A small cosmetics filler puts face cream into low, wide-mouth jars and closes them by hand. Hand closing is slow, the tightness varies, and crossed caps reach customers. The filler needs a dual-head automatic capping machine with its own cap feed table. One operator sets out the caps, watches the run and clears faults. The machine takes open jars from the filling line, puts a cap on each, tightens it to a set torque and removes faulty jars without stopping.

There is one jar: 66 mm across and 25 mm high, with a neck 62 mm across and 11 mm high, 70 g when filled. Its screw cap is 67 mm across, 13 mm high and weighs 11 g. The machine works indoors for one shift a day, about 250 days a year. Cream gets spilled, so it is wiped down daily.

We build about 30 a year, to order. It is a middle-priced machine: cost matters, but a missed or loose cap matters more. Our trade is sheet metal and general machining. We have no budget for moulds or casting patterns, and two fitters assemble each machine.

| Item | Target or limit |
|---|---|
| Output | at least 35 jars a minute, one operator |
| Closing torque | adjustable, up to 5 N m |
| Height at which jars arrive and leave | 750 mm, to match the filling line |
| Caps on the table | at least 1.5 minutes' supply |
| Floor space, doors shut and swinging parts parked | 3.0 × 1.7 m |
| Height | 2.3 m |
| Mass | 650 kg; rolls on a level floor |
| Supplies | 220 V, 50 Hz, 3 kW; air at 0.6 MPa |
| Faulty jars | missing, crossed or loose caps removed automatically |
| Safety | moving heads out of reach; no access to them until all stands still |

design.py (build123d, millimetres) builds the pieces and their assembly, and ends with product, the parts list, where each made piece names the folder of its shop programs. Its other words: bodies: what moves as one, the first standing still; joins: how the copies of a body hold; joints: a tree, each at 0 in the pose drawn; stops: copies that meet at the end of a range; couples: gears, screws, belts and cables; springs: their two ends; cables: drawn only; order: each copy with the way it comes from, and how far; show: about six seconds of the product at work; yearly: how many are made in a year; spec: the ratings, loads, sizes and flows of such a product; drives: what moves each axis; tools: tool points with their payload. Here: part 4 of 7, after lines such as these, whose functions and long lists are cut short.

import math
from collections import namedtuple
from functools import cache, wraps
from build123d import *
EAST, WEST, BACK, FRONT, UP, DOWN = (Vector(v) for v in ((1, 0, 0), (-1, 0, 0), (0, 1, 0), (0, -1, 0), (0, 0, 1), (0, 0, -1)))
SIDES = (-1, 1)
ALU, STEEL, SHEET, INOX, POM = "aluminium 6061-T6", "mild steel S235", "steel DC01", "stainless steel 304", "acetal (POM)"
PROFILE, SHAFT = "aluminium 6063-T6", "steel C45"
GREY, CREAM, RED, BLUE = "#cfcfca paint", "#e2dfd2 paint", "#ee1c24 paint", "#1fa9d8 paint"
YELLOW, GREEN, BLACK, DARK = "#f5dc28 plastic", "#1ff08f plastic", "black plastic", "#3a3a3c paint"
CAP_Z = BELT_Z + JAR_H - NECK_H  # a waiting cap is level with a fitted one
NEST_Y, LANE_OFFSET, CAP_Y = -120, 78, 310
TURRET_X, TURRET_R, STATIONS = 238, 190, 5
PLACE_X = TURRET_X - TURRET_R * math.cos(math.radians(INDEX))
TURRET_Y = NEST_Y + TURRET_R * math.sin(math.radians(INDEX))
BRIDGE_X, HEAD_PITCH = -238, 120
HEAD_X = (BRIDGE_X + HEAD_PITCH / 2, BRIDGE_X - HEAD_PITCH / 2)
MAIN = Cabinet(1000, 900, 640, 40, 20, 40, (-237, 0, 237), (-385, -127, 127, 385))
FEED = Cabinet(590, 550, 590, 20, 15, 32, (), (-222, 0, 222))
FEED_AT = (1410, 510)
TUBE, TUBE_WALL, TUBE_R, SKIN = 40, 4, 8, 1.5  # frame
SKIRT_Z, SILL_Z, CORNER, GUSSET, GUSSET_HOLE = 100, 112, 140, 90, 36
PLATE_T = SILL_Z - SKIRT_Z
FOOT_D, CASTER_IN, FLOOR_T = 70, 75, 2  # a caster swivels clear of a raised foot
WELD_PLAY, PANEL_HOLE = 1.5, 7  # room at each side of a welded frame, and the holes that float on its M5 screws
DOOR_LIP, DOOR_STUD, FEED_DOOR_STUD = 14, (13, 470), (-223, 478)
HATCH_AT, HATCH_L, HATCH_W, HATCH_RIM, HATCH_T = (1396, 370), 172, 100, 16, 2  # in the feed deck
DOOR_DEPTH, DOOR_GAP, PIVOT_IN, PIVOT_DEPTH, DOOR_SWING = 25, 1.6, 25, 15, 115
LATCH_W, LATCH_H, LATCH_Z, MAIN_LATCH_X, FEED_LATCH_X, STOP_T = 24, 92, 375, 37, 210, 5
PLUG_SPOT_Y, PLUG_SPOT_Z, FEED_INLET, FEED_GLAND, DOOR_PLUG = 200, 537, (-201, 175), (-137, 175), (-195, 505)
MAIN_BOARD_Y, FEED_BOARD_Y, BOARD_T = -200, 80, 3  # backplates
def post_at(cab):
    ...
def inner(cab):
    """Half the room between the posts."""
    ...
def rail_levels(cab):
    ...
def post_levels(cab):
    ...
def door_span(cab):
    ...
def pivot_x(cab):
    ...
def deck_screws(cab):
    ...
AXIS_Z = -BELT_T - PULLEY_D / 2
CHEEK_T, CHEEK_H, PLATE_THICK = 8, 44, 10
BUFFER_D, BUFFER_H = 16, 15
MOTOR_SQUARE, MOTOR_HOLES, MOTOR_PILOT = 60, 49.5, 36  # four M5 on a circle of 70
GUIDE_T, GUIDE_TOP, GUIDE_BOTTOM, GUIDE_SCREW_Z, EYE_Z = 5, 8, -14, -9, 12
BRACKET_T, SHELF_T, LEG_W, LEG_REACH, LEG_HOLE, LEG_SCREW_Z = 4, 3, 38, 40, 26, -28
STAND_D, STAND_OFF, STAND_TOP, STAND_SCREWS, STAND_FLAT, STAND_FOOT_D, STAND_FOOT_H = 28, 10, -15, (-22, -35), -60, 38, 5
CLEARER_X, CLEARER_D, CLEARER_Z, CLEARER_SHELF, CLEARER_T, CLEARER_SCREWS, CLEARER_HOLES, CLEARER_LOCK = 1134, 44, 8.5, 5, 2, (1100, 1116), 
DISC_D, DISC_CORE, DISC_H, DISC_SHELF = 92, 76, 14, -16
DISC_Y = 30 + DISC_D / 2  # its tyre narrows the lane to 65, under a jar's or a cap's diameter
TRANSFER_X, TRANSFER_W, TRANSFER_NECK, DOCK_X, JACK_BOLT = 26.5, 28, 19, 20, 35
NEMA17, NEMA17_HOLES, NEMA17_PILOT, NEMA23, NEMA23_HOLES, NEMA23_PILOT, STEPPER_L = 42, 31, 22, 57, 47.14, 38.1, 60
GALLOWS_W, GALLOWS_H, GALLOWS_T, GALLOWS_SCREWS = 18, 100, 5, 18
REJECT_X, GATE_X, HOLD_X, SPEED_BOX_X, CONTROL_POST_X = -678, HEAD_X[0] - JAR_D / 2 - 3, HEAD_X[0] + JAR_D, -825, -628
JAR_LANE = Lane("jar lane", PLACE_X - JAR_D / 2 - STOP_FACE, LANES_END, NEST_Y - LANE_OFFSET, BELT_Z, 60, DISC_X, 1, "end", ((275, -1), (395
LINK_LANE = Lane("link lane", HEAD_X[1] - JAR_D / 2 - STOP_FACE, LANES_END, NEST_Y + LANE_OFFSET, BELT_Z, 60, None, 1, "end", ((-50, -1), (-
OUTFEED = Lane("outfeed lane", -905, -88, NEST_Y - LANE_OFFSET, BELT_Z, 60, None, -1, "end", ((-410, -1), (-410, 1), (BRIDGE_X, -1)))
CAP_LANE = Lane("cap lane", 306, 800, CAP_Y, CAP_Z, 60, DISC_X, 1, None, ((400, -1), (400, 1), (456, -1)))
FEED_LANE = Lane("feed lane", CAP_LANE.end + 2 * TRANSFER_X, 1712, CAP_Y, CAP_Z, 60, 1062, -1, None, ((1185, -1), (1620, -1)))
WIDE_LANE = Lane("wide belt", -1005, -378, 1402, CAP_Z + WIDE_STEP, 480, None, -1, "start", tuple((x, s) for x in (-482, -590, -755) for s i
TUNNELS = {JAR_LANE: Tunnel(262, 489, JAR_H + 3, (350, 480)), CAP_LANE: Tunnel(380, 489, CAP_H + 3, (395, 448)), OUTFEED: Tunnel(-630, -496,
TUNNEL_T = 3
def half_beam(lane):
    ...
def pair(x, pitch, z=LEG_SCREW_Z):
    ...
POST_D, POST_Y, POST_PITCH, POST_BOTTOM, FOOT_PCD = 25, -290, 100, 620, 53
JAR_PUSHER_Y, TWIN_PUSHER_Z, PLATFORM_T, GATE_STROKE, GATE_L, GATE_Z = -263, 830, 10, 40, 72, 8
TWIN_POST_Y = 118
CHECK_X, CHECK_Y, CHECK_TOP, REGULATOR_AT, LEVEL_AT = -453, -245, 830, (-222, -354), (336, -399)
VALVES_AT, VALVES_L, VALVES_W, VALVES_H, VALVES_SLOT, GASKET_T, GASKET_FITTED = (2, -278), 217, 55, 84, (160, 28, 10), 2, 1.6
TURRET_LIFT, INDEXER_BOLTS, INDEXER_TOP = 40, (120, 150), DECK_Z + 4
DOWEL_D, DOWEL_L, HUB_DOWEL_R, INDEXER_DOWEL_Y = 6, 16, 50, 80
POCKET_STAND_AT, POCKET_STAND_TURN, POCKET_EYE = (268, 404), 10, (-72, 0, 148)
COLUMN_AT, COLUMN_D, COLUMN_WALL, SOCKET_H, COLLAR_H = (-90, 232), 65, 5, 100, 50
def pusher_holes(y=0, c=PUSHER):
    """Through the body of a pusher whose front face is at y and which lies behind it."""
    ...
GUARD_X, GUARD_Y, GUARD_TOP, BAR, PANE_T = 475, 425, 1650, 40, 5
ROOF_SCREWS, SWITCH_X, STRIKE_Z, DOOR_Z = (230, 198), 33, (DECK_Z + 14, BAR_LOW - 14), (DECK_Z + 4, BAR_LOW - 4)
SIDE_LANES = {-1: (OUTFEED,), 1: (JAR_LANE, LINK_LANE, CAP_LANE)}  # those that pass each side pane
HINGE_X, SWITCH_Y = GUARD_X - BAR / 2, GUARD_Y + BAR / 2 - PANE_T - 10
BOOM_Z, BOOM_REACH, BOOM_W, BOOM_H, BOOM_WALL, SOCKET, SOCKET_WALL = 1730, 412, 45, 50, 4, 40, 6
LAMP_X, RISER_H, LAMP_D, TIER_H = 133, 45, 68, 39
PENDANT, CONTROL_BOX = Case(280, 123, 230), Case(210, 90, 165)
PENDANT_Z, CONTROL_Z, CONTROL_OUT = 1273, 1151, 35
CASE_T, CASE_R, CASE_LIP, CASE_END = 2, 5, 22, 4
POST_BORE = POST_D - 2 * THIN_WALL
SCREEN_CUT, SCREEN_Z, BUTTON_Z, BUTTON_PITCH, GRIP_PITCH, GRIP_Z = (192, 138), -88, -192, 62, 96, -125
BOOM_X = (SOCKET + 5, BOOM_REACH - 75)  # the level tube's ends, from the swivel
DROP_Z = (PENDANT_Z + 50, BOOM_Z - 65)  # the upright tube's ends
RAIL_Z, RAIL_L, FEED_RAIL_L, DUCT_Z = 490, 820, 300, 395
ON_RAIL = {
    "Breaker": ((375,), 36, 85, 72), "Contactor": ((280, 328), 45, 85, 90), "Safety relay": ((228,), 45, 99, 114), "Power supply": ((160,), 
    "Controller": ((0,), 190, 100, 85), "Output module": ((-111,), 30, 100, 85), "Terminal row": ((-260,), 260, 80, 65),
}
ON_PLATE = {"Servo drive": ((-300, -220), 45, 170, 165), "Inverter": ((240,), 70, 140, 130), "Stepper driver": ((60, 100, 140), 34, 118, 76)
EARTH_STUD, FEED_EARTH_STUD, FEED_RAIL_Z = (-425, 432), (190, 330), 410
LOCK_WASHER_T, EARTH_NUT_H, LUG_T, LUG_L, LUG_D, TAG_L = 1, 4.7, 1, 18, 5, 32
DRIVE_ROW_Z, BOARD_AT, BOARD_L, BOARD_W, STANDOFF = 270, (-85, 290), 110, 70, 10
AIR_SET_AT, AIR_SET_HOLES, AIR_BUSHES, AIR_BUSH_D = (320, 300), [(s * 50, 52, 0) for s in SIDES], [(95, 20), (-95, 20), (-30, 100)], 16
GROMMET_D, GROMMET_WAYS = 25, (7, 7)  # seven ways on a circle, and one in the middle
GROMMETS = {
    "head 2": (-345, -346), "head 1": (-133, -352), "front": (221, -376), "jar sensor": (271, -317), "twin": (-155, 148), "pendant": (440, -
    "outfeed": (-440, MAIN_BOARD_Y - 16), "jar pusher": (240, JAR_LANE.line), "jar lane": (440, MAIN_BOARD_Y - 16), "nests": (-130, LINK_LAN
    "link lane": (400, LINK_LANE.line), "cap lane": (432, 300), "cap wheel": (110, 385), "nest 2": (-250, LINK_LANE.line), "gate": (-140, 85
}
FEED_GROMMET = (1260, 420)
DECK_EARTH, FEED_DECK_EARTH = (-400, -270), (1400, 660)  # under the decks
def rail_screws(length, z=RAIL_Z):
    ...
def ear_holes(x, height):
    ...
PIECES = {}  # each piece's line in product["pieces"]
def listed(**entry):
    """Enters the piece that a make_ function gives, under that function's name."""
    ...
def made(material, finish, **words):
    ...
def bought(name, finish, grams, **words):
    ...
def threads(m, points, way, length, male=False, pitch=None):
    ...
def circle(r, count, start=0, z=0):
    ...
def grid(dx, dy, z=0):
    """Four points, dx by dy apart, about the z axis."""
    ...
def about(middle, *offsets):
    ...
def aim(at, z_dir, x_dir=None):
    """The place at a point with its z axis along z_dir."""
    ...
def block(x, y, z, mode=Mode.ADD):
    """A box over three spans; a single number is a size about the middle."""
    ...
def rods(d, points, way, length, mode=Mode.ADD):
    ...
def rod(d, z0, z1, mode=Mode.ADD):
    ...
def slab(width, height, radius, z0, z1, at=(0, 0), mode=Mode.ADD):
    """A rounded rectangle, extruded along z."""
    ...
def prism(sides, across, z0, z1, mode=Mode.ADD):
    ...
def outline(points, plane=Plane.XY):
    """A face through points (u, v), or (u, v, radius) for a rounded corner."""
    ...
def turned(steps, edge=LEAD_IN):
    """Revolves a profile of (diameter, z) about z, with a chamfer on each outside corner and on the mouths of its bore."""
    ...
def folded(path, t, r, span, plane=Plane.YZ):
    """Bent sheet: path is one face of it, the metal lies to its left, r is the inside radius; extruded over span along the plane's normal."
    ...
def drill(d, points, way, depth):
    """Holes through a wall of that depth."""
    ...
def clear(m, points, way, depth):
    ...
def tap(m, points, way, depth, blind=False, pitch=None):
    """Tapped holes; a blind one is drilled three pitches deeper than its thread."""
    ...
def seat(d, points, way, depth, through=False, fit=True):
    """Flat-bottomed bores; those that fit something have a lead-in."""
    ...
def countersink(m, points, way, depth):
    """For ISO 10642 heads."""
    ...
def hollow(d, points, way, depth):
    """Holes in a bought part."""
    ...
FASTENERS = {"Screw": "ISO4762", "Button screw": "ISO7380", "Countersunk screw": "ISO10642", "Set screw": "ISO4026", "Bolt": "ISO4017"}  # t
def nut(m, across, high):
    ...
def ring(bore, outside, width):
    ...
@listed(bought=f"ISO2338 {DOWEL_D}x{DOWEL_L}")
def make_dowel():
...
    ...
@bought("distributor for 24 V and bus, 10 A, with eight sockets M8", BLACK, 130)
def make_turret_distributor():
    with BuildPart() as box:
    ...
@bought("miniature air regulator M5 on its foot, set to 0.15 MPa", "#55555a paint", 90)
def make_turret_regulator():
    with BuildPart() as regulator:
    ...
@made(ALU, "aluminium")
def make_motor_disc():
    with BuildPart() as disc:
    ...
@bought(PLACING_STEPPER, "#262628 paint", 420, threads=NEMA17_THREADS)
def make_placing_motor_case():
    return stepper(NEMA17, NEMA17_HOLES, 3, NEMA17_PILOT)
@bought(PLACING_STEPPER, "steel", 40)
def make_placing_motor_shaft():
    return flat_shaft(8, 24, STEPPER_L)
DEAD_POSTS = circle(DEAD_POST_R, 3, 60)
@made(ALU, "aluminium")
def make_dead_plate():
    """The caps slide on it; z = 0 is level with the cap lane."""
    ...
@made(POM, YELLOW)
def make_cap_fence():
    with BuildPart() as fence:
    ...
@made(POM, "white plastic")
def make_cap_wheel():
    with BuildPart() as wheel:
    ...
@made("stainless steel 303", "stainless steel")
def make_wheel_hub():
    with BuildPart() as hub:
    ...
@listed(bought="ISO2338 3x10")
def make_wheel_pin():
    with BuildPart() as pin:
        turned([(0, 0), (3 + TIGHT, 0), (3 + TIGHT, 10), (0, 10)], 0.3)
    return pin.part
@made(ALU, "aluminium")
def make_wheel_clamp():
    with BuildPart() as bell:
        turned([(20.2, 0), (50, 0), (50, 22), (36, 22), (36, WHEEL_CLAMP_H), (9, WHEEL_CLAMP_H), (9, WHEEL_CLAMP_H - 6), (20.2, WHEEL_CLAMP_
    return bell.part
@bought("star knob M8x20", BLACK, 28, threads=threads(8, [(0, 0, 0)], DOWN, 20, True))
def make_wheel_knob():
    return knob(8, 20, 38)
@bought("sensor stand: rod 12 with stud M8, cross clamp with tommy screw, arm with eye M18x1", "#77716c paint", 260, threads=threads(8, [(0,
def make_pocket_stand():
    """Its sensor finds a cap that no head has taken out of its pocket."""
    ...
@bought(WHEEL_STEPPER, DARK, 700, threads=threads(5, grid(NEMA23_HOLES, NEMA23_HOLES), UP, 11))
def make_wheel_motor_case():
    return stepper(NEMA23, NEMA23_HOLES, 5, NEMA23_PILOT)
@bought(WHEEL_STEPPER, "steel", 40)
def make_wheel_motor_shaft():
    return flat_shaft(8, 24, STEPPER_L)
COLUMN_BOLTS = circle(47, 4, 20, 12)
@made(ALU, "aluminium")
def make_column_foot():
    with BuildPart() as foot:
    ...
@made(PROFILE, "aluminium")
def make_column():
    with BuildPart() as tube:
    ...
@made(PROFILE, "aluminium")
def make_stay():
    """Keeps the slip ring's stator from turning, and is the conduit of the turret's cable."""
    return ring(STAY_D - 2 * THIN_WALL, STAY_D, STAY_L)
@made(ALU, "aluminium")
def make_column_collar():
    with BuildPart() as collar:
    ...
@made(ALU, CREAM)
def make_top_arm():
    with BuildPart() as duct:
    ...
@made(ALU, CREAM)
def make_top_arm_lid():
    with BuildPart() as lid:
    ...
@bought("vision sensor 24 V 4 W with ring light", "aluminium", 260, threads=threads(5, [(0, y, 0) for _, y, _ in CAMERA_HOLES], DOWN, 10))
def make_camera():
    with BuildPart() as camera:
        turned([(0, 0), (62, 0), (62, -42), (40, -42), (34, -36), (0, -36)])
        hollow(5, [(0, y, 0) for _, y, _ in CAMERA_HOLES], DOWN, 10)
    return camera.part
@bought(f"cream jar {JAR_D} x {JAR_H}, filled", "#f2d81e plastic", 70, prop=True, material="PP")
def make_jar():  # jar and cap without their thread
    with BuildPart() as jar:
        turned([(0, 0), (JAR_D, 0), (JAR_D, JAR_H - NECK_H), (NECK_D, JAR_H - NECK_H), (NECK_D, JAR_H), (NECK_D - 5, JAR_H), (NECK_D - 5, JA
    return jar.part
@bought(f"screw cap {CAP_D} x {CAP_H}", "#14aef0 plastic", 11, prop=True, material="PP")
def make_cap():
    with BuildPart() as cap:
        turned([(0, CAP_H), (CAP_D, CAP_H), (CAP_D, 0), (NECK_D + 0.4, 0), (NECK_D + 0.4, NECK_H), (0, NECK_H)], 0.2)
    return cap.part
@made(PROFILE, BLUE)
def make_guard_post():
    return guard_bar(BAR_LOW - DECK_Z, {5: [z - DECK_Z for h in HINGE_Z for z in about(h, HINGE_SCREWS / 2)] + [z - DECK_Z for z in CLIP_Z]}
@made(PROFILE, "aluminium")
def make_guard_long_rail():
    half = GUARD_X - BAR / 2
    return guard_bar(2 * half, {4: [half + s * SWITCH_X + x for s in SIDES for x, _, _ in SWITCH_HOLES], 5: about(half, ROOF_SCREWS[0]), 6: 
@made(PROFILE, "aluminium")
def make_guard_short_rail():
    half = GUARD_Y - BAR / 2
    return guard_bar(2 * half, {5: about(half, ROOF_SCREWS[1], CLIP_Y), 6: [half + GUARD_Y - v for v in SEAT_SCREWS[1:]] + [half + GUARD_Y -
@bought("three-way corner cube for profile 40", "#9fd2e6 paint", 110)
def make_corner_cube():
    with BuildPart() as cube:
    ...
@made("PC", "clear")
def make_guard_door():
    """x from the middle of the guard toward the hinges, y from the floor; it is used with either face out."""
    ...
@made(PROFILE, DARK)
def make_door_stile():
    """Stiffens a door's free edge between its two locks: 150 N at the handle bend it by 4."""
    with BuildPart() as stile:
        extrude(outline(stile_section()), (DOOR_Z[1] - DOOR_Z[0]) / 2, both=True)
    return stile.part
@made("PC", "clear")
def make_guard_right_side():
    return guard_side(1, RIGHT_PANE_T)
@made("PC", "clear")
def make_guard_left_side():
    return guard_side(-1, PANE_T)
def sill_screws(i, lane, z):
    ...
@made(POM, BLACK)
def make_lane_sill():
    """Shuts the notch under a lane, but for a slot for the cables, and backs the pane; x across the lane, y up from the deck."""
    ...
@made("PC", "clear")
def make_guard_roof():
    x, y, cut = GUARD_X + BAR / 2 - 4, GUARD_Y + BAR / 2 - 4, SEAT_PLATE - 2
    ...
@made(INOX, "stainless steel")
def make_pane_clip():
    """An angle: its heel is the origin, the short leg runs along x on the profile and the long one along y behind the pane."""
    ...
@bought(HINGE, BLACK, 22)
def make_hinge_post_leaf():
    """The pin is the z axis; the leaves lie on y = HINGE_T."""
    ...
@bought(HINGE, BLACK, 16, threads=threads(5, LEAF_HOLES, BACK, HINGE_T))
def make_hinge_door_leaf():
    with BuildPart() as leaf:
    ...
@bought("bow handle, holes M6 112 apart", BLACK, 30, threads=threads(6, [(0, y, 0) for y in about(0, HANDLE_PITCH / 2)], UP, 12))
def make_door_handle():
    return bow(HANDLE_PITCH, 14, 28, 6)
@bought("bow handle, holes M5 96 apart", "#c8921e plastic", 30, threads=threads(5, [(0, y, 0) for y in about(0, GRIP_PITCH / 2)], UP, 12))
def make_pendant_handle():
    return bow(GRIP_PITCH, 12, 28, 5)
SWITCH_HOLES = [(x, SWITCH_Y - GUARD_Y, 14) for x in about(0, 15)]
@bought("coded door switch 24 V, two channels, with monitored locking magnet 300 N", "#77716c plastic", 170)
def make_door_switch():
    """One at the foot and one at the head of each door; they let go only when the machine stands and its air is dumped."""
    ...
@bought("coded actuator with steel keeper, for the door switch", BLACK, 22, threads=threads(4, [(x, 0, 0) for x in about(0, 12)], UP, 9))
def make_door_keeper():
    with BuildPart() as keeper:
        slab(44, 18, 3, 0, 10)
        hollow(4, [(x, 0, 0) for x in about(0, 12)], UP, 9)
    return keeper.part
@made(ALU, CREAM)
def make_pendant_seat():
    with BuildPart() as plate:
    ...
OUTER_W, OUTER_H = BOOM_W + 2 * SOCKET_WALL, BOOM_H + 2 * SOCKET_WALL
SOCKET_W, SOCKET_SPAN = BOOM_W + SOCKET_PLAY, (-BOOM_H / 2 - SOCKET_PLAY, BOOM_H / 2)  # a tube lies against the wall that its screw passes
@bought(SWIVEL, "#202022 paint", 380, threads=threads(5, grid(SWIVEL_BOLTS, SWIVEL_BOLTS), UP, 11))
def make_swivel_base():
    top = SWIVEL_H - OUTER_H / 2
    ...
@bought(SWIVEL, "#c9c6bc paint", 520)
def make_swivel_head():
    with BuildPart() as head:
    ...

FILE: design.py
@bought("support arm elbow for tube 45 x 50", "#c9c6bc paint", 640)
def make_boom_elbow():
    """About the point where the two tubes' axes meet."""
    h, back, down = OUTER_H / 2, BOOM_X[1] - BOOM_REACH - SOCKET, DROP_Z[1] - BOOM_Z - SOCKET
    with BuildPart() as elbow:
        extrude(outline([(back, h), (-22, h, 30), (h, -22, 30), (h, down), (-h, down), (-h, -h, 12), (back, -h)], Plane.XZ), OUTER_W / 2, both=True)
        extrude(outline([(back, 21), (-26, 21), (21, -26), (21, down), (-21, down), (-21, -21, 20), (back, -21)], Plane.XZ), 18, both=True, mode=Mode.SUBTRACT)
        block((back, back + SOCKET), SOCKET_W, SOCKET_SPAN, Mode.SUBTRACT)
        block(SOCKET_SPAN, SOCKET_W, (down, down + SOCKET), Mode.SUBTRACT)
        slab(36, 38, 6, h, h + 2, (-58, 0))  # cable lid
        hollow(6.5, [(back + SOCKET / 2, 0, h)], DOWN, SOCKET_WALL)
        hollow(6.5, [(h, 0, down + SOCKET / 2)], WEST, SOCKET_WALL)
    return elbow.part


@bought("support arm housing coupling for tube 45 x 50", "#c9c6bc paint", 480, threads=threads(5, circle(30, 4, 45), UP, 11))
def make_boom_coupling():
    floor_ = DROP_Z[0] - PENDANT_Z
    with BuildPart() as coupling_:
        turned([(0, 0), (80, 0), (80, 16), (72, 22), (0, 22)], 1)
        slab(OUTER_H + 2, OUTER_W + 2, 10, 22, floor_ + SOCKET)
        block(SOCKET_SPAN, SOCKET_W, (floor_, floor_ + SOCKET), Mode.SUBTRACT)
        rod(34, 0, floor_, Mode.SUBTRACT)
        hollow(5, circle(30, 4, 45), UP, 11)
        hollow(6.5, [(OUTER_H / 2 + 1, 0, floor_ + SOCKET / 2)], WEST, SOCKET_WALL + 1)
    return coupling_.part


def boom_tube(length):
    """Along x, with a tapped hole on top near each end."""
    with BuildSketch(Plane.YZ) as section:
        Rectangle(BOOM_W, BOOM_H)
        Rectangle(BOOM_W - 2 * BOOM_WALL, BOOM_H - 2 * BOOM_WALL, mode=Mode.SUBTRACT)
    extrude(section.sketch, length)
    tap(6, [(x, 0, BOOM_H / 2) for x in (SOCKET / 2, length - SOCKET / 2)], DOWN, BOOM_WALL)


@made(PROFILE, "aluminium")
def make_boom_tube():
    with BuildPart() as tube:
        boom_tube(BOOM_X[1] - BOOM_X[0])
        tap(20, [(LAMP_X - BOOM_X[0], 0, BOOM_H / 2)], DOWN, BOOM_WALL, pitch=1.5)
    return tube.part

PIECES["Boom tube"]["threads"] = threads(20, [(LAMP_X - BOOM_X[0], 0, BOOM_H / 2)], DOWN, BOOM_WALL, pitch=1.5)


@made(PROFILE, "aluminium")
def make_drop_tube():
    with BuildPart() as tube:
        boom_tube(DROP_Z[1] - DROP_Z[0])
    return tube.part


def case_wall(case):
    """Front, sides and two lips; z = 0 is the case's top, and its front faces -y."""
    x, y = case.width / 2, case.depth / 2
    folded([(CASE_LIP - x, y), (-x, y), (-x, -y), (x, -y), (x, y), (x - CASE_LIP, y)], CASE_T, CASE_R, (CASE_END - case.height, -CASE_END), Plane.XY)
    drill(5.4, back_screws(case), FRONT, CASE_T)  # for clinch nuts


@listed(bought="CLINCH M4")
def make_clinch_nut():
    with BuildPart() as clinch:
        turned([(4, -0.9), (5.4, -0.9), (5.4, 0), (7.9, 0), (7.9, 2), (4, 2)], 0)
    return clinch.part


def back_screws(case):
    return [(s * (case.width / 2 - 15), case.depth / 2, z) for s in SIDES for z in (-24, 24 - case.height)]


def case_end(case):
    slab(case.width, case.depth, CASE_R + CASE_T, 0, CASE_END)


def case_back(case):
    slab(case.width - 16, case.height - 2, 3, 0, CASE_T, (0, -case.height / 2))
    clear(4, [(x, z, 0) for x, _, z in back_screws(case)], UP, CASE_T)


BUTTONS = [((k - 1.5) * BUTTON_PITCH, -PENDANT.depth / 2, BUTTON_Z) for k in range(4)]
GRIP_HOLES = [(PENDANT.width / 2, -14, z) for z in about(GRIP_Z, GRIP_PITCH / 2)]
PENDANT_STOP = (-PENDANT.width / 2, 5, -170)
CONTROL_STOP, CONTROL_START = (45, -85), (-45, -85)


@made(SHEET, CREAM)
def make_pendant_wall():
    with BuildPart() as wall:
        case_wall(PENDANT)
        block(SCREEN_CUT[0], (-PENDANT.depth, 0), tuple(about(SCREEN_Z, SCREEN_CUT[1] / 2)), Mode.SUBTRACT)
        drill(16.3, BUTTONS, BACK, CASE_T)
        clear(5, GRIP_HOLES, WEST, CASE_T)
        drill(22.4, [PENDANT_STOP], EAST, CASE_T)
    return wall.part


@made(STEEL, CREAM)
def make_pendant_top():
    with BuildPart() as plate:
        case_end(PENDANT)
        drill(34, [(0, 0, 0)], UP, CASE_END)
        clear(5, circle(30, 4, 45), UP, CASE_END)
    return plate.part


@made(STEEL, CREAM)
def make_pendant_bottom():
    with BuildPart() as plate:
        case_end(PENDANT)
    return plate.part


@made(SHEET, CREAM)
def make_pendant_back():
    with BuildPart() as cover:
        case_back(PENDANT)
    return cover.part


@made(SHEET, GREY)
def make_control_box_wall():
    with BuildPart() as wall:
        case_wall(CONTROL_BOX)
    return wall.part


@made(STEEL, GREY)
def make_control_box_top():
    with BuildPart() as plate:
        case_end(CONTROL_BOX)
        drill(20.4, [(0, 0, 0)], UP, CASE_END)
    return plate.part


@made(STEEL, GREY)
def make_control_box_bottom():
    with BuildPart() as plate:
        case_end(CONTROL_BOX)
        drill(POST_BORE, [(0, 0, 0)], UP, CASE_END)
        tap(6, circle(FOOT_PCD / 2, 3, 90), UP, CASE_END)
    return plate.part


@made(SHEET, GREY)
def make_control_box_back():
    with BuildPart() as cover:
        case_back(CONTROL_BOX)
        drill(22.4, [(*CONTROL_STOP, 0)], UP, CASE_T)
        drill(16.3, [(*CONTROL_START, 0)], UP, CASE_T)
    return cover.part


CONTROL_POST_Z = WIDE_LANE.top - 42


@made(INOX, "stainless steel")
def make_control_post():
    return ring(POST_BORE, POST_D, CONTROL_Z - CONTROL_BOX.height - CONTROL_POST_Z)


@bought(f"cable bush for a hole of {POST_BORE}", BLACK, 2, material="rubber EPDM")
def make_post_bush():
    with BuildPart() as bush:
        turned([(17, -CASE_END), (POST_BORE + 0.4, -CASE_END), (POST_BORE + 0.4, 0), (POST_D, 0), (POST_D, 2), (17, 2)], 0)
    return bush.part


@made(ALU, "aluminium")
def make_control_post_block():
    """On the wide belt's rail: y outward, z = 0 at the belt."""
    with BuildPart() as clamp:
        block(48, (0, CONTROL_OUT + 20), (-42, -17))
        seat(POST_D + 0.1, [(0, CONTROL_OUT, -17)], DOWN, 25, through=True)
        clear(5, [(x, 0, z) for x, z in pair(0, 34)], BACK, CONTROL_OUT + 20)
        tap(8, [(0, CONTROL_OUT + 20, -29)], FRONT, 10)
    return clamp.part


SCREEN = "touch screen 7 inch, 24 V 8 W, cut-out 192 x 138, with its clips"


@bought(SCREEN, BLACK, 600)
def make_screen_case():
    w, h = SCREEN_CUT
    with BuildPart() as case:
        slab(w + 12, h + 10, 4, 0, 5)
        block(w - 0.4, h - 0.4, (-32, 0))
        for s in SIDES:
            extrude(outline([(s * (h / 2 - 0.2), -CASE_T), (s * (h / 2 + 0.5), -CASE_T), (s * (h / 2 - 0.2), -8)], Plane.YZ), 40, both=True)
        block(156, 94, (2, 5), Mode.SUBTRACT)
    return case.part


@bought(SCREEN, "#b7aaaa plastic", 70)
def make_screen_glass():
    with BuildPart() as glass:
        block(156, 94, (2, 4))
    return glass.part


@bought("push button 16, 24 V, one contact", "#4c4a44 plastic", 12, threads=threads(16, [(0, 0, 0)], DOWN, 14, True, 1))
def make_push_button():
    with BuildPart() as button:
        turned([(0, -30), (14, -30), (14, -14), (16, -14), (16, 0), (20, 0), (19, 3), (14, 3), (14, 5), (0, 5)], 0)
    return button.part


@bought("panel nut M16x1", BLACK, 2, threads=threads(16, [(0, 0, 0)], UP, 4, pitch=1))
def make_button_nut():
    return nut(16, 20, 4)


@bought("emergency stop button 22, two break contacts 6 A", "#d81818 plastic", 35, threads=threads(22, [(0, 0, 0)], DOWN, 14, True, 1))
def make_stop_button():
    with BuildPart() as button:
        turned([(0, -42), (20, -42), (20, -14), (22, -14), (22, 0), (29, 0), (29, 6), (20, 6), (20, 14), (40, 16), (40, 22), (24, 28), (0, 29)], 0)
    return button.part


TOWER = "tower light 24 V 6 W, green, yellow, red and white, with buzzer"
TOWER_FOOT = 56


@bought(TOWER, "aluminium", 130, threads=threads(20, [(0, 0, 0)], DOWN, 12, True, 1.5))
def make_tower_foot():
    with BuildPart() as foot:
        turned([(12, -12), (20, -12), (20, 0), (62, 0), (62, 10), (30, 13), (30, TOWER_FOOT - 8), (56, TOWER_FOOT), (0, TOWER_FOOT), (0, 20), (12, 20)], 0)
    return foot.part


def tier():
    with BuildPart() as lens:
        turned([(0, 0), (LAMP_D - 4, 0), (LAMP_D - 4, TIER_H - 7), (0, TIER_H - 7)], 1)
    return lens.part


@bought(TOWER, "#0c9c3c plastic", 45)
def make_green_tier():
    return tier()


@bought(TOWER, "#e8cc10 plastic", 45)
def make_yellow_tier():
    return tier()


@bought(TOWER, "#f01814 plastic", 45)
def make_red_tier():
    return tier()


@bought(TOWER, "#d8d8d8 plastic", 45)
def make_white_tier():
    return tier()


@bought(TOWER, BLACK, 14)
def make_tier_ring():
    with BuildPart() as bayonet:
        turned([(0, 0), (LAMP_D + 2, 0), (LAMP_D + 2, 7), (0, 7)], 1)
    return bayonet.part


@bought(TOWER, BLACK, 80)
def make_tower_buzzer():
    with BuildPart() as buzzer:
        turned([(0, 0), (LAMP_D + 2, 0), (LAMP_D + 2, 46), (LAMP_D - 6, 50), (0, 50)], 0)
    return buzzer.part


@bought("tower light extension M20x1.5, 45 high", BLACK, 50, threads=threads(20, [(0, 0, 0)], DOWN, 6, True, 1.5) + threads(20, [(0, 0, RISER_H)], DOWN, 14, pitch=1.5))
def make_tower_riser():
    with BuildPart() as riser:
        turned([(12, -6), (20, -6), (20, 0), (44, 0), (44, 24), (34, 30), (34, RISER_H), (20, RISER_H), (20, RISER_H - 14), (12, RISER_H - 14)], 0)
    return riser.part


# ---- Controls ----
BOARD_HOLES = grid(BOARD_L - 10, BOARD_W - 10)
BOARD_R, BOARD_THICK, PLUG_Y, SUPPLY_PLUG, VALVE_COUNT = 3, 1.6, 22, (-45, 6), 10


def backplate(cab, stud, holes):
    """Between the side rails, on shims, its face at y = 0; the cables cross the notch in its top."""
    half = inner(cab)[0] - WELD_PLAY
    with BuildPart() as sheet:
        folded([(-half, 40), (-half, 0), (half, 0), (half, 40)], BOARD_T, BOARD_T, (SILL_Z + 6, cab.top - 1), Plane.XY)
        extrude(outline([(30 - half, cab.top), (30 - half, cab.top - 72, 10), (half - 30, cab.top - 72, 10), (half - 30, cab.top)], Plane.XZ), 5, both=True, mode=Mode.SUBTRACT)
        for s in SIDES:
            drill(PANEL_HOLE, [(s * half, 22, z) for z in rail_levels(cab)], WEST * s, BOARD_T)
        clear(5, [(stud[0], 0, stud[1])], BACK, BOARD_T)
        for m, spots in holes.items():
            tap(m, [(x, 0, z) for x, z in spots], BACK, BOARD_T)
    return sheet.part


@made("galvanised steel DX51D", "zinc steel")
def make_main_backplate():
    ears = [p for spots, _, height, _ in ON_PLATE.values() for x in spots for p in ear_holes(x, height)]
    return backplate(MAIN, EARTH_STUD, {4: rail_screws(RAIL_L) + ears + [(x, DUCT_Z) for x in about(0, 350)], 3: [(BOARD_AT[0] + x, BOARD_AT[1] + z) for x, z, _ in BOARD_HOLES]})


@made("galvanised steel DX51D", "zinc steel")
def make_feed_backplate():
    return backplate(FEED, FEED_EARTH_STUD, {4: rail_screws(FEED_RAIL_L, FEED_RAIL_Z)})


@bought(f"shim washer 5.3 x 12 x {WELD_PLAY}, chosen to fit", "zinc steel", 1)
def make_board_shim():
    return ring(5.3, 12, WELD_PLAY)


def din_rail(length):
    with BuildPart() as rail:  # top-hat rail 35 x 7.5, EN 60715
        half = [(13.5, 0), (13.5, 6.5), (17.5, 6.5), (17.5, 7.5), (12.5, 7.5), (12.5, 1)]
        extrude(outline(half + [(-u, v) for u, v in half[::-1]], Plane.YZ), length / 2, both=True)
        hollow(4.5, [(x, 0, 0) for x, _ in rail_screws(length)], UP, 1)
    return rail.part


@bought(f"mounting rail 35 x 7.5 x {RAIL_L}", "zinc steel", 275)
def make_main_rail():
    return din_rail(RAIL_L)


@bought(f"mounting rail 35 x 7.5 x {FEED_RAIL_L}", "zinc steel", 100)
def make_feed_rail():
    return din_rail(FEED_RAIL_L)


def rail_unit(width, height, depth):
    """A case that snaps onto the rail, with a row of terminals on a step above and below."""
    with BuildPart() as case:
        block(width, height, (3, depth - 18))
        block(width, height - 36, (depth - 18, depth))
        block(width, 35.1, (6.4, 7.5), Mode.SUBTRACT)
        block(width, 34.2, (3, 6.4), Mode.SUBTRACT)
        count = min(int(width // 11), 10)
        hollow(5, [((k - (count - 1) / 2) * width / count, s * (height / 2 - 8), depth - 18) for k in range(count) for s in SIDES], DOWN, 4)
    return case.part


def plate_unit(width, height, depth):
    """A drive with an ear above and below, fins at its side and plugs in front."""
    with BuildPart() as case:
        block(width, height + 24, (0, 3))
        block(width, height, (3, depth - 10))
        for z in (-height / 4, height / 4):
            block(width / 2, (z - height / 6, z + height / 6), (depth - 10, depth))
        for k in range(4):
            block((width / 2 - 8, width / 2), height, (8 + 7 * k, 12 + 7 * k), Mode.SUBTRACT)
        hollow(4.5, [(0, z - DRIVE_ROW_Z, 0) for _, z in ear_holes(0, height)], UP, 3)
    return case.part


@bought("circuit breaker with earth leakage trip, two poles, 230 V 16 A", "light grey plastic", 240)
def make_breaker():
    return rail_unit(*ON_RAIL["Breaker"][1:])


@bought("contactor, four poles 230 V 25 A, coil 24 V, with mirror contact", "#55555a plastic", 380)
def make_contactor():
    return rail_unit(*ON_RAIL["Contactor"][1:])


@bought("safety relay 24 V, two channels, monitored reset, contactor feedback, instant and delayed outputs", YELLOW, 330)
def make_safety_relay():
    return rail_unit(*ON_RAIL["Safety relay"][1:])


@bought("power supply 230 V to 24 V 20 A", "aluminium", 1500)
def make_power_supply():
    return rail_unit(*ON_RAIL["Power supply"][1:])


@bought("PLC 24 V, 40 inputs, 24 outputs, six pulse axes and RS-485", "#55555a plastic", 780)
def make_controller():
    return rail_unit(*ON_RAIL["Controller"][1:])


@bought("PLC expansion module, 16 outputs 24 V 0.5 A", "#55555a plastic", 160)
def make_output_module():
    return rail_unit(*ON_RAIL["Output module"][1:])


@bought("row of 50 three-deck spring terminals 20 A, 150 ways, with earth terminals and fuses", "#8a8f96 plastic", 950)
def make_terminal_row():
    return rail_unit(*ON_RAIL["Terminal row"][1:])


@bought("power supply 230 V to 24 V 6 A", "aluminium", 600)
def make_feed_power_supply():
    return rail_unit(40, 125, 113)


@bought("row of 14 spring terminals 20 A with earth terminals and fuses", "#8a8f96 plastic", 140)
def make_feed_terminal_row():
    return rail_unit(80, 50, 58)


@bought("servo drive 220 V 400 W, 8.5 A peak, with safe torque off", "#2c2c30 plastic", 900)
def make_servo_drive():
    return plate_unit(*ON_PLATE["Servo drive"][1:])


@bought("frequency inverter 220 V 0.4 kW, with safe torque off and brake output", "#55555a plastic", 950)
def make_inverter():
    return plate_unit(*ON_PLATE["Inverter"][1:])


@bought("stepper driver 24 V 4.2 A", "#2c2c30 plastic", 270)
def make_stepper_driver():
    return plate_unit(*ON_PLATE["Stepper driver"][1:])


@bought("mains filter 250 V 20 A", "zinc steel", 420)
def make_mains_filter():
    return plate_unit(*ON_PLATE["Mains filter"][1:])


@bought(f"slotted wiring duct 40 x 40 x {RAIL_L}", "#8a8f96 plastic", 290)
def make_wiring_duct():
    with BuildPart() as duct:
        block(RAIL_L, 40, (0, 40))
        block(RAIL_L, 36, (2, 40), Mode.SUBTRACT)
        with Locations((0, 0, 28)), GridLocations(40, 1, 20, 1):
            Box(12, 40, 24, mode=Mode.SUBTRACT)
        hollow(4.5, [(x, 0, 0) for x in about(0, 350)], UP, 2)
    return duct.part


@bought("air service unit G1/4: lockable shut-off, filter regulator 0.6 MPa with automatic drain, dump valve 24 V, pressure switch", "#55555a paint", 1100)
def make_air_set():
    """Outside the cabinet, where it can be set, read and locked off, and where its bowl drains."""
    with BuildPart() as unit:
        block(120, (20, 62), (0, 3))
        block(130, (0, 40), (3, 50))
        rods(36, [(0, 0, 28)], FRONT, 80)
        rods(30, [(0, 40, 30)], BACK, 38)
        hollow(4.5, AIR_SET_HOLES, UP, 3)
    return unit.part


@made("FR4", "green")
def make_valve_board():
    """Fuse, and a lamp and a flyback diode for each valve, between the controller and the valve terminal."""
    with BuildPart() as board:
        slab(BOARD_L, BOARD_W, BOARD_R, 0, BOARD_THICK)
        drill(3.2, BOARD_HOLES, UP, BOARD_THICK)
    return board.part


@bought("brass standoff M3x10, male and female", "brass", 2, threads=threads(3, [(0, 0, 0)], DOWN, 5, True) + threads(3, [(0, 0, STANDOFF)], DOWN, 7))
def make_standoff():
    with BuildPart() as pillar:
        prism(6, 5.5, 0, STANDOFF)
        rod(3, -5, 0)
        rod(3, 3, STANDOFF, Mode.SUBTRACT)
    return pillar.part


@bought("serrated lock washer M5, DIN 6798 A", "zinc steel", 0.4)
def make_lock_washer():
    return ring(5.3, 10, LOCK_WASHER_T)


@listed(bought="ISO4032 M5")
def make_earth_nut():
    return nut(5, 8, EARTH_NUT_H)


@bought("ring cable lug M5 for an earth wire of 2.5 mm2", "brass", 1.2)
def make_earth_lug():
    with BuildPart() as lug:
        rod(10, 0, LUG_T)
        block((0, LUG_L / 2 + 1), 4, (0, LUG_T))
        rods(LUG_D, [(LUG_L / 2, 0, LUG_D / 2 + 0.2)], EAST, LUG_L / 2)
        rod(5.3, 0, LUG_T, Mode.SUBTRACT)
    return lug.part


def earth_tag(thread):
    """Its teeth cut through a panel's paint."""
    with BuildPart() as tag:
        rod(thread + 8, 0, LUG_T)
        slab(12, TAG_L, 5, 0, LUG_T, (0, TAG_L / 2))
        rod(thread + 0.4, 0, LUG_T, Mode.SUBTRACT)
    return tag.part


@bought("serrated earth tag M20", "brass", 4)
def make_small_earth_tag():
    return earth_tag(20)


@bought("serrated earth tag M22", "brass", 4)
def make_large_earth_tag():
    return earth_tag(22)


@bought("main switch 230 V 25 A, lockable, hole 22", "#d81818 plastic", 70, threads=threads(22, [(0, 0, 0)], DOWN, 14, True, 1))
def make_main_switch():
    with BuildPart() as switch:
        turned([(0, -50), (20, -50), (20, -14), (22, -14), (22, 0), (56, 0), (56, 8), (44, 14), (0, 14)], 0)
        block(12, 46, (14, 30))
    return switch.part


@bought("mains inlet 230 V 16 A, round, hole 22", "#77716c plastic", 45, threads=threads(22, [(0, 0, 0)], DOWN, 14, True, 1))
def make_feed_inlet():
    with BuildPart() as inlet:
        turned([(0, -26), (20, -26), (20, -14), (22, -14), (22, 0), (52, 0), (52, 5), (40, 7), (40, 14), (32, 14), (32, 4), (0, 4)], 0)
        rods(4, circle(9, 3, 90, 4), UP, 8)
    return inlet.part


@bought("mains inlet 230 V 16 A, round connector with three pins, thread M20x1.5", "chrome", 35, threads=threads(20, [(0, 0, 0)], DOWN, 11, True, 1.5))
def make_mains_inlet():
    with BuildPart() as inlet:
        turned([(0, -14), (16, -14), (16, -11), (20, -11), (20, 0), (28, 0), (28, 3), (22, 3), (22, 12), (17, 12), (17, 2), (0, 2)], 0)
        rods(2.5, circle(4.5, 3, 90, 2), UP, 8)
    return inlet.part


@bought("bulkhead union G1/4 female to tube 8, hole 20", "chrome", 45, threads=threads(20, [(0, 0, 0)], DOWN, 11, True, 1.5) + threads(13.157, [(0, 0, 6)], DOWN, 12, pitch=1.337))
def make_air_inlet():
    with BuildPart() as union:
        turned([(8, -24), (14, -24), (14, -11), (20, -11), (20, 0), (28, 0), (28, 4), (20, 6), (13.157, 6), (13.157, -6), (8, -6)], 0)
    return union.part


GROMMET_SEATS = circle(*GROMMET_WAYS) + [(0, 0, 0)]


@bought("cable entry for a hole of 25, with eight membranes that seal on cables of 3 to 6, IP65", "#b9b4a6 plastic", 8, material="rubber EPDM")
def make_grommet():
    """Only the membranes that take a cable are pierced; all are drawn so"""
    with BuildPart() as bush:
        turned([(21, -15), (GROMMET_D + 1, -15), (GROMMET_D + 1, 0), (34, 0), (32, 3), (22, 3), (21, 2), (0, 2), (0, 0), (21, 0)], 0)
        hollow(3, GROMMET_SEATS, UP, 2)
    return bush.part


@bought(f"tube and cable bush for a hole of {AIR_BUSH_D}", BLACK, 2, material="rubber EPDM")
def make_tube_bush():
    with BuildPart() as bush:
        turned([(8, -5), (AIR_BUSH_D + 0.4, -5), (AIR_BUSH_D + 0.4, 0), (AIR_BUSH_D + 6, 0), (AIR_BUSH_D + 4, 3), (8, 3)], 0)
    return bush.part


SPEED_BOX = (-915, -118)  # along the wide belt, and under it
SPEED_BOX_HOLES = [(x, 28, 0) for x in about(0, 36)]


@made(INOX, "stainless steel")
def make_speed_box_hanger():
    """x along the wide belt from its two screws, y up from the belt."""
    far = SPEED_BOX[0] - SPEED_BOX_X
    with BuildPart() as plate:
        extrude(outline([(22, STAND_TOP - 2, 3), (22, -60, 8), (far + 52, -60, 5), (far + 52, -172, 4), (far - 52, -172, 4), (far - 52, -49, 4), (-22, -49, 3), (-22, STAND_TOP - 2, 3)]), SHELF_T)
        clear(5, [(x, z, 0) for x, z in pair(0, 24)], UP, SHELF_T)
        clear(4, [(far + x, SPEED_BOX[1] + y, 0) for x, y, _ in SPEED_BOX_HOLES], UP, SHELF_T)
        slab(32, 66, 15, 0, SHELF_T, (far, SPEED_BOX[1] - 4), Mode.SUBTRACT)
    return plate.part


@bought("speed control for the wide belt, 24 V 3 A, boxed, with knob and switch", "#77716c plastic", 420, threads=threads(4, SPEED_BOX_HOLES, DOWN, 10))
def make_speed_box():
    with BuildPart() as box:
        slab(100, 100, 4, -70, 0)
        rods(24, [(0, 12, 0)], UP, 16)
        block(12, (-30, -10), (0, 8))
        hollow(4, SPEED_BOX_HOLES, DOWN, 10)
    return box.part


# ---- Decks ----
def deck(cab, earth):
    """z = 0 is its top. That it is steel is"""
    slab(cab.length + 2 * WELD_PLAY + 2, cab.width + 2, 12, -cab.deck, 0)
    tap(5, [(*earth, -cab.deck)], UP, 10, blind=True)
    countersink(8, deck_screws(cab), DOWN, cab.deck)


def spread(at, points):
    return [(at[0] + p[0], at[1] + p[1], 0) for p in points]


NEST_X = (PLACE_X, *HEAD_X)
POST_FEET = [((BRIDGE_X + s * POST_PITCH / 2, POST_Y), 0) for s in SIDES] + [((BRIDGE_X, TWIN_POST_Y), 90)]


@made(STEEL, RED)
def make_main_deck():
    t = MAIN.deck
    with BuildPart() as plate:
        deck(MAIN, DECK_EARTH)
        countersink(8, grid(2 * GUARD_X, 2 * GUARD_Y, -t), UP, t)
        drill(108, [(TURRET_X, TURRET_Y, 0)], DOWN, t)
        clear(10, spread((TURRET_X, TURRET_Y), grid(*INDEXER_BOLTS)), DOWN, t)
        drill(40, [(*COLUMN_AT, 0)], DOWN, t)
        drill(POST_D + 2, [(*at, 0) for at, _ in POST_FEET], DOWN, t)
        drill(GROMMET_D, [(*at, 0) for at in GROMMETS.values()], DOWN, t)
        slab(*VALVES_SLOT, -t, 0, VALVES_AT, Mode.SUBTRACT)
        pin_holes([spread((x, NEST_Y), GRIPPER_DOWELS) for x in NEST_X], DOWN, t)
        pin_holes([[(x, y, -t) for x, y, _ in spread((TURRET_X, TURRET_Y), INDEXER_DOWELS)]], UP, DOWEL_L / 2 + 1, blind=True)
        feet = [(*at, 0) for lane in (JAR_LANE, LINK_LANE, OUTFEED, CAP_LANE) for at in leg_feet(lane)]
        tap(8, feet + spread(COLUMN_AT, COLUMN_BOLTS) + [(CHECK_X, CHECK_Y - LEG_HOLE, 0), (*POCKET_STAND_AT, 0)], DOWN, t)
        tap(6, [p for at, turn in POST_FEET for p in spread(at, circle(FOOT_PCD / 2, 3, 90 + turn))] + spread((PLACE_X, CAP_Y), DEAD_POSTS), DOWN, t)
        tap(5, [p for x in NEST_X for p in spread((x, NEST_Y), GRIPPER_HOLES)] + spread(VALVES_AT, VALVE_HOLES) + spread(REGULATOR_AT, REGULATOR_HOLES), DOWN, t)
        tap(5, [p for i, lanes in SIDE_LANES.items() for lane in lanes for p in sill_screws(i, lane, 0)], DOWN, t)
        switches = [(i * SWITCH_X + u, j * (SWITCH_Y - v), 0) for i in SIDES for j in SIDES for u, v, _ in SWITCH_HOLES]
        tap(4, spread((PLACE_X, 0), pusher_holes(JAR_PUSHER_Y)) + switches + spread(LEVEL_AT, LEVEL_HOLES), DOWN, 12, blind=True)
    return plate.part


def on_feed(x, y):
    """The machine's x and y in the feed cabinet's own frame."""
    return y - FEED_AT[1], FEED_AT[0] - x


@made(STEEL, RED)
def make_feed_deck():
    with BuildPart() as plate:
        deck(FEED, on_feed(*FEED_DECK_EARTH))
        countersink(8, [(*on_feed(*at), -FEED.deck) for lane in (FEED_LANE, WIDE_LANE) for at, _ in stand_places(lane)], UP, FEED.deck)
        drill(GROMMET_D, [(*on_feed(*FEED_GROMMET), 0)], DOWN, FEED.deck)
        slab(HATCH_W - 2 * HATCH_RIM, HATCH_L - 2 * HATCH_RIM, 10, -FEED.deck, 0, on_feed(*HATCH_AT), Mode.SUBTRACT)
        tap(4, [(*on_feed(x, y), 0) for x, y, _ in spread(HATCH_AT, HATCH_HOLES)], DOWN, 8, blind=True)
    return plate.part


HATCH_HOLES = grid(HATCH_L - HATCH_RIM, HATCH_W - HATCH_RIM)


@made(SHEET, "#6e1418 paint")
def make_feed_hatch():
    with BuildPart() as cover:
        slab(HATCH_L, HATCH_W, 3, 0, HATCH_T)
        clear(4, HATCH_HOLES, UP, HATCH_T)
    return cover.part


# ---- Where the pieces go, and in which order ----
PLACES, BODIES = {}, {"frame": []}
JOINS, JOINTS, STOPS, COUPLES, SPRINGS, DRIVES, TOOLS, CABLES = ([] for _ in range(8))


class Bench:
    """A sub-assembly in a frame of its own: where its copies stand, on which body, and the steps that put them there."""

    def __init__(self, name, at=Location(), body="frame"):
        self.name, self.at, self.body, self.steps = name, at, body, []

    def sub(self, name, at=Location(), body=None):
        return Bench(name, self.at * at, body or self.body)

    def turned(self, at, body=None):
        """The same bench, seen from another frame."""
        bench = self.sub(self.name, at, body)
        bench.steps = self.steps
        return bench

    def point(self, p):
        return [round(v, 3) for v in (self.at * Pos(*p)).position]

    def way(self, v):
        return [round(c, 6) for c in (self.at * Pos(*v)).position - self.at.position]

    def add(self, piece, place=Location(), body=None):
        PLACES.setdefault(piece, []).append(self.at * place)
        BODIES.setdefault(body or self.body, []).append(copy := f"{piece}-{len(PLACES[piece])}")
        return copy

    def step(self, copies, side=UP, travel=60):
        """The copies come in from that side."""
        self.steps.append({"put": list(copies), "from": self.way(side), "travel": travel} if self.steps else {"put": list(copies)})
        return copies

    def put(self, piece, place=Location(), side=UP, travel=60, body=None):
        return self.step([self.add(piece, place, body)], side, travel)[0]

    def several(self, piece, places, side=UP, travel=60, body=None):
        return self.step([self.add(piece, place, body) for place in places], side, travel)

    def unit(self, parts, place=Location(), side=UP, travel=60):
        """The parts of one bought unit, each with its body."""
        return self.step([self.add(piece, place, body) for piece, body in parts.items()], side, travel)

    def screws(self, kind, points, way, body=None):
        """Screws whose heads bear at these points and whose shanks point that way."""
        shape, size = kind.rsplit(" ", 1)
        PIECES[kind] = {"bought": f"{FASTENERS[shape]} {size}"}
        return self.several(kind, [aim(p, -way) for p in points], -way, int(size.split("x")[1]) + 2, body)

    def mount(self, group, side=UP, travel=60):
        """What was built aside goes on as one; the first such group is built in place."""
        if self.steps:
            self.steps.append({"group": group.name, "steps": group.steps})
            self.step([f"@{group.name}"], side, travel)
        else:
            self.steps.extend(group.steps)

    def via(self, *moves):
        """The last step's whole way, from its place outward."""
        self.steps[-1] = {"put": self.steps[-1]["put"], "path": [self.way(move) for move in moves]}

    def joint(self, name, kind, at, axis, span=None, on=None, **words):
        JOINTS.append({"name": name, "type": kind, "on": on or self.body, "moves": name, "at": self.point(at), "axis": self.way(axis), **({"range": span} if span else {}), **words})


def join(how, first, *others):
    JOINS.extend([first, other, how] for other in others)


def drive(joint, by, rated, peak, speed, **words):
    DRIVES.append({"joint": joint, "by": list(by), "rated": rated, "peak": peak, "speed": speed, **words})


def stops(joint, ends, between):
    STOPS.extend({"joint": joint, "at": end, "between": list(between)} for end in ends)


def copies(piece, shape):
    return [place * shape for place in PLACES[piece]]


def through_panel(bench, piece, at, out, sheet, lock="Panel nut"):
    """A round fitting that comes in from outside, and its nut behind the sheet."""
    fitting = bench.put(piece, aim(at, out), out)
    bench.put(lock, aim(Vector(at) - out * sheet, -out), -out, 45)
    return fitting


def weld_frame(bench, cab, kinds):
    """Posts and rails are MIG welded all round, plates and the floor stitch welded; the frame is coated as one."""
    post, long_low, long_top, short_low, short_top, floor_piece, stop, stop_x = kinds
    (px, py), (ix, iy), (low, high) = post_at(cab), inner(cab), rail_levels(cab)
    corners = {(1, 1): 0, (-1, 1): 90, (-1, -1): 180, (1, -1): 270}
    posts, tops = {}, {}
    for (i, j), turn in corners.items():
        plate = bench.put("Corner plate", Pos(i * px, j * py, SKIRT_Z) * Rot(0, 0, turn))
        posts[i, j] = bench.put(post, Pos(i * px, j * py, SILL_Z) * Rot(0, 0, 90 + 90 * j))
        join("weld", posts[i, j], plate)
    for piece, z, flip in ((long_low, low, 0), (long_top, high, 180)):
        for j in SIDES:
            tops["y", j, z] = bench.put(piece, Pos(0, j * py, z) * Rot(0, 0, 90 + 90 * j) * Rot(0, flip, 0), BACK * j)
            join("weld", tops["y", j, z], posts[-1, j], posts[1, j])
    for piece, z in ((short_low, low), (short_top, high)):
        for i in SIDES:
            tops["x", i, z] = bench.put(piece, Pos(i * px, 0, z) * Rot(0, 0, 90 * i), EAST * i)
            join("weld", tops["x", i, z], posts[i, -1], posts[i, 1])
    join("weld", bench.put(floor_piece, Pos(0, 0, SILL_Z), UP, cab.top), *(f"Corner plate-{len(PLACES['Corner plate']) - k}" for k in range(4)))
    for (i, j), turn in corners.items():
        join("weld", bench.put("Gusset", Pos(i * ix, j * iy, cab.top - PLATE_T) * Rot(0, 0, turn)), tops["x", i, high], tops["y", j, high])
    keeper = bench.put(stop, aim((stop_x, DOOR_DEPTH + STOP_T - cab.width / 2, sum(door_span(cab)) / 2), FRONT), FRONT)
    join("weld", keeper, tops["y", -1, low], tops["y", -1, high])
    for (i, j), turn in corners.items():
        bench.unit({"Caster fork": None, "Caster wheel": None}, Pos(i * (px - CASTER_IN), j * (py - CASTER_IN), SKIRT_Z) * Rot(0, 0, turn + 45), DOWN, 20)
        foot = bench.sub(f"{bench.name} foot {turn}", Pos(i * px, j * py, 0))
        foot.put("Foot")
        foot.put("Foot nut", Pos(0, 0, SKIRT_Z - 14.8))
        bench.mount(foot, DOWN, 35)
    return keeper


def face_on(bench, cab, piece, j, fit_out=None):
    """The surround (j = -1) or the back (1), which may be fitted out first."""
    face = bench.sub(piece.lower())
    sheet = face.put(piece, Pos(0, j * cab.width / 2, 0) * Rot(0, 0, 90 + 90 * j))
    if fit_out:
        fit_out(face, sheet)
    bench.mount(face, BACK * j)
    points = [(s * post_at(cab)[0], z) for s in SIDES for z in post_levels(cab)] + [(x, z) for x in cab.face_screws for z in rail_levels(cab)]
    bench.screws("Button screw M5x10", [(x, j * cab.width / 2, z) for x, z in points], FRONT * j)


def air_set_on(back, sheet):
    y, holes = MAIN.width / 2, spread(AIR_SET_AT, AIR_SET_HOLES)
    join("press", sheet, *back.several("Clinch nut", [aim((x, y - SKIN, z), FRONT) for x, z, _ in holes], FRONT, 10))
    join("press", sheet, *back.several("Tube bush", [aim((x, y, z), BACK) for x, z, _ in spread(AIR_SET_AT, AIR_BUSHES)], BACK, 10))
    back.put("Air set", aim((AIR_SET_AT[0], y, AIR_SET_AT[1]), BACK, WEST), BACK)
    back.screws("Button screw M4x8", [(x, y + 3, z) for x, z, _ in holes], FRONT)


def side_of(bench, cab, piece, i):
    """A side panel on its own bench, to take its fittings."""
    panel = bench.sub(piece.lower(), aim((i * (cab.length / 2 - SKIN), 0, 0), EAST * i, BACK * i))
    return panel, panel.put(piece)


def side_on(bench, cab, panel, i):
    bench.mount(panel, EAST * i, 120)
    bench.screws("Button screw M5x10", [(i * cab.length / 2, y, z) for y in cab.side_screws for z in rail_levels(cab)], WEST * i)


def hang_door(bench, cab, piece, hand, keeper, swing, latch_x=None):
    """A door on two shoulder screws, at the cabinet's left (hand = -1) or right."""
    name, x, (z0, z1), y = piece.lower(), hand * pivot_x(cab), door_span(cab), PIVOT_DEPTH - cab.width / 2
    latch = f"{name} latch"
    leaf = bench.sub(name, Pos(0, -cab.width / 2, 0), name)
    copy = leaf.put(piece)
    if latch_x:
        spindle = aim((latch_x, 0, LATCH_Z + 30), FRONT, WEST * hand)
        case = leaf.add("Latch case", aim((latch_x, 0, LATCH_Z), FRONT))
        turning = leaf.step([case, leaf.add("Latch spindle", spindle, latch)], FRONT)[1]
        join("snap", case, copy)
    if cab is FEED:
        through_panel(leaf, "Blanking plug", (DOOR_PLUG[0], 0, DOOR_PLUG[1]), FRONT, SKIN)
        earth_stud(leaf.turned(aim((FEED_DOOR_STUD[0], SKIN, FEED_DOOR_STUD[1]), BACK, UP)), SKIN)
    else:
        flange = leaf.turned(aim((x + hand * (PIVOT_IN - SKIN), *DOOR_STUD), WEST * hand, UP))
        join("press", flange.put("Door stud", Pos(0, 0, -SKIN), DOWN, 15), copy)
        earth_stack(flange, "Lock washer", "Earth lug", "Lock washer", "Earth nut")
    bench.put("Door washer", Pos(x, y, z0 - DOOR_GAP), UP, 10)
    bench.mount(leaf, FRONT)
    for z, way in ((z0 - DOOR_GAP + 4, UP), (z1 + DOOR_GAP - 4, DOWN)):
        bench.put("Door pivot", aim((x, y, z), way))
        bench.via(way * 40, BACK * 40, WEST * hand * 60, BACK * cab.width)
    bench.joint(name, "hinge", (x, y, z0), UP * hand, [0, swing], holds_by="hand", after={latch: 90} if latch_x else {"main right door latch": 90, "main right door": 60})
    stops(name, [0], [copy, keeper])
    if latch_x:
        bench.put("Latch cam", Pos(0, -cab.width / 2, 0) * spindle, BACK, cab.width, latch)
        bench.screws("Button screw M5x10", [(latch_x, 3 - LATCH_BACK - cab.width / 2, LATCH_Z + 30)], FRONT, latch)
        bench.via(BACK * cab.width)
        leaf.joint(latch, "hinge", (latch_x, 0, LATCH_Z + 30), FRONT, [0, 90], holds_by=[case, turning])
        stops(latch, (0, 90), [turning, case])


def beside(x, z, y, side, way=1):
    """The place of a flat piece that lies against a lane's side, its own x along the lane that way."""
    return aim((x, y, z), BACK * side, EAST * way)


def outward(x, y, side):
    """The place of a bracket whose own y points away from the lane."""
    return Pos(x, y, 0) * Rot(0, 0, 90 - 90 * side)

def sensor_on_gallows(bench, x, z, side, way):
    """The gallows go on the end of a motor's plate, which faces that way."""
    y = side * (half_beam(JAR_LANE) + 6)
    up = (EAST * way).cross(BACK * side).Z
    arm = bench.sub(f"{bench.name} gallows", aim((x + (way * GALLOWS_T if up < 0 else 0), y, z), EAST * way * up, BACK * side))
    arm.put("Gallows")
    sensor = arm.put("Block sensor", Pos(-41, GALLOWS_H - GALLOWS_W / 2, GALLOWS_T))
    arm.screws("Screw M3x16", [(u, GALLOWS_H - GALLOWS_W / 2, GALLOWS_T + 11) for u, _ in pair(-41, 25.4)], DOWN)
    bench.mount(arm, BACK * side, 120)
    bench.screws("Screw M4x12", [(x + way * GALLOWS_T, y, z + s * GALLOWS_SCREWS / 2) for s in SIDES], WEST * way)
    return sensor


def disc_drive(bench, lane, side):
    disc = bench.sub(f"{lane.name} disc", Pos(lane.under, side * DISC_Y, 0))
    disc.put("Disc shelf", outward(0, side * (half_beam(lane) + PLATE_THICK - DISC_Y), side))
    motor = disc.unit({"Disc motor case": None, "Disc motor shaft": disc.name}, aim((0, 0, DISC_SHELF - SHELF_T), DOWN), DOWN, 30)
    disc.screws("Screw M3x8", grid(NEMA17_HOLES, NEMA17_HOLES, DISC_SHELF), DOWN)
    disc.joint(disc.name, "hinge", (0, 0, 0), DOWN * side)
    drive(disc.name, motor, 0.45, 0.6, 360)
    return disc


def floating_motor(unit, cheek, name):
    """The wide belt's motor: its shaft is bonded into the cheek's bearing with retaining compound."""
    rings = unit.unit({"Pulley inner ring": name, "Pulley outer ring": None}, side=DOWN, travel=15)
    case = unit.sub("worm motor", Pos(0, 0, PLATE_THICK))
    motor = case.unit({"Worm motor case": None, "Worm motor shaft": name}, Pos(0, 0, BUFFER_H))
    case.several("Motor buffer", [Pos(*p) for p in grid(MOTOR_HOLES, MOTOR_HOLES)], DOWN, 15)
    unit.mount(case)
    join("press", rings[1], cheek)
    join("glue", rings[0], motor[1])
    return motor


def clearing_wheel(lane):
    name, at = "clearing wheel", Pos(CLEARER_X, CLEARER_Y, 0)
    unit = lane.sub(name, at)
    unit.put("Clearing shelf")
    motor = unit.unit({"Clearing motor case": None, "Clearing motor shaft": name}, aim((0, 0, CLEARER_SHELF - CLEARER_T), DOWN), DOWN, 30)
    unit.screws("Button screw M3x6", [(x, y, CLEARER_SHELF) for x, y, _ in CLEARER_SPOTS], DOWN)
    unit.put("Clearing wheel", travel=20, body=name)
    unit.screws("Set screw M4x8", [(9.5, 0, CLEARER_LOCK)], WEST, name)
    unit.joint(name, "hinge", (0, 0, 0), UP)
    drive(name, motor, 0.2, 0.4, 360)
    lane.mount(unit, BACK)
    lane.screws("Button screw M4x16", [(x, half_beam(FEED_LANE) + GUIDE_T + CLEARER_T, GUIDE_SCREW_Z) for x in CLEARER_SCREWS], FRONT)


def tunnel_on(line, lane, piece):
    t, y = TUNNELS[lane], half_beam(lane) + GUIDE_T + TUNNEL_T
    line.put(piece, Pos(t.x0, lane.line, lane.top))
    for s in SIDES:
        line.screws("Button screw M4x16", [(x, lane.line + s * y, lane.top + GUIDE_SCREW_Z) for x in t.screws], FRONT * s)


def dock(line):
    """The transfer plate ties the feed lane to the cap lane, once the feed table is levelled."""
    x = CAP_LANE.end + TRANSFER_X
    line.put("Transfer plate", Pos(x, CAP_Y, CAP_Z))
    for s in SIDES:
        line.screws("Button screw M5x8", [(u, CAP_Y + s * (half_beam(CAP_LANE) + CHEEK_T + SKIN), CAP_Z + AXIS_Z) for u in about(x, TRANSFER_X + DOCK_X)], FRONT * s)
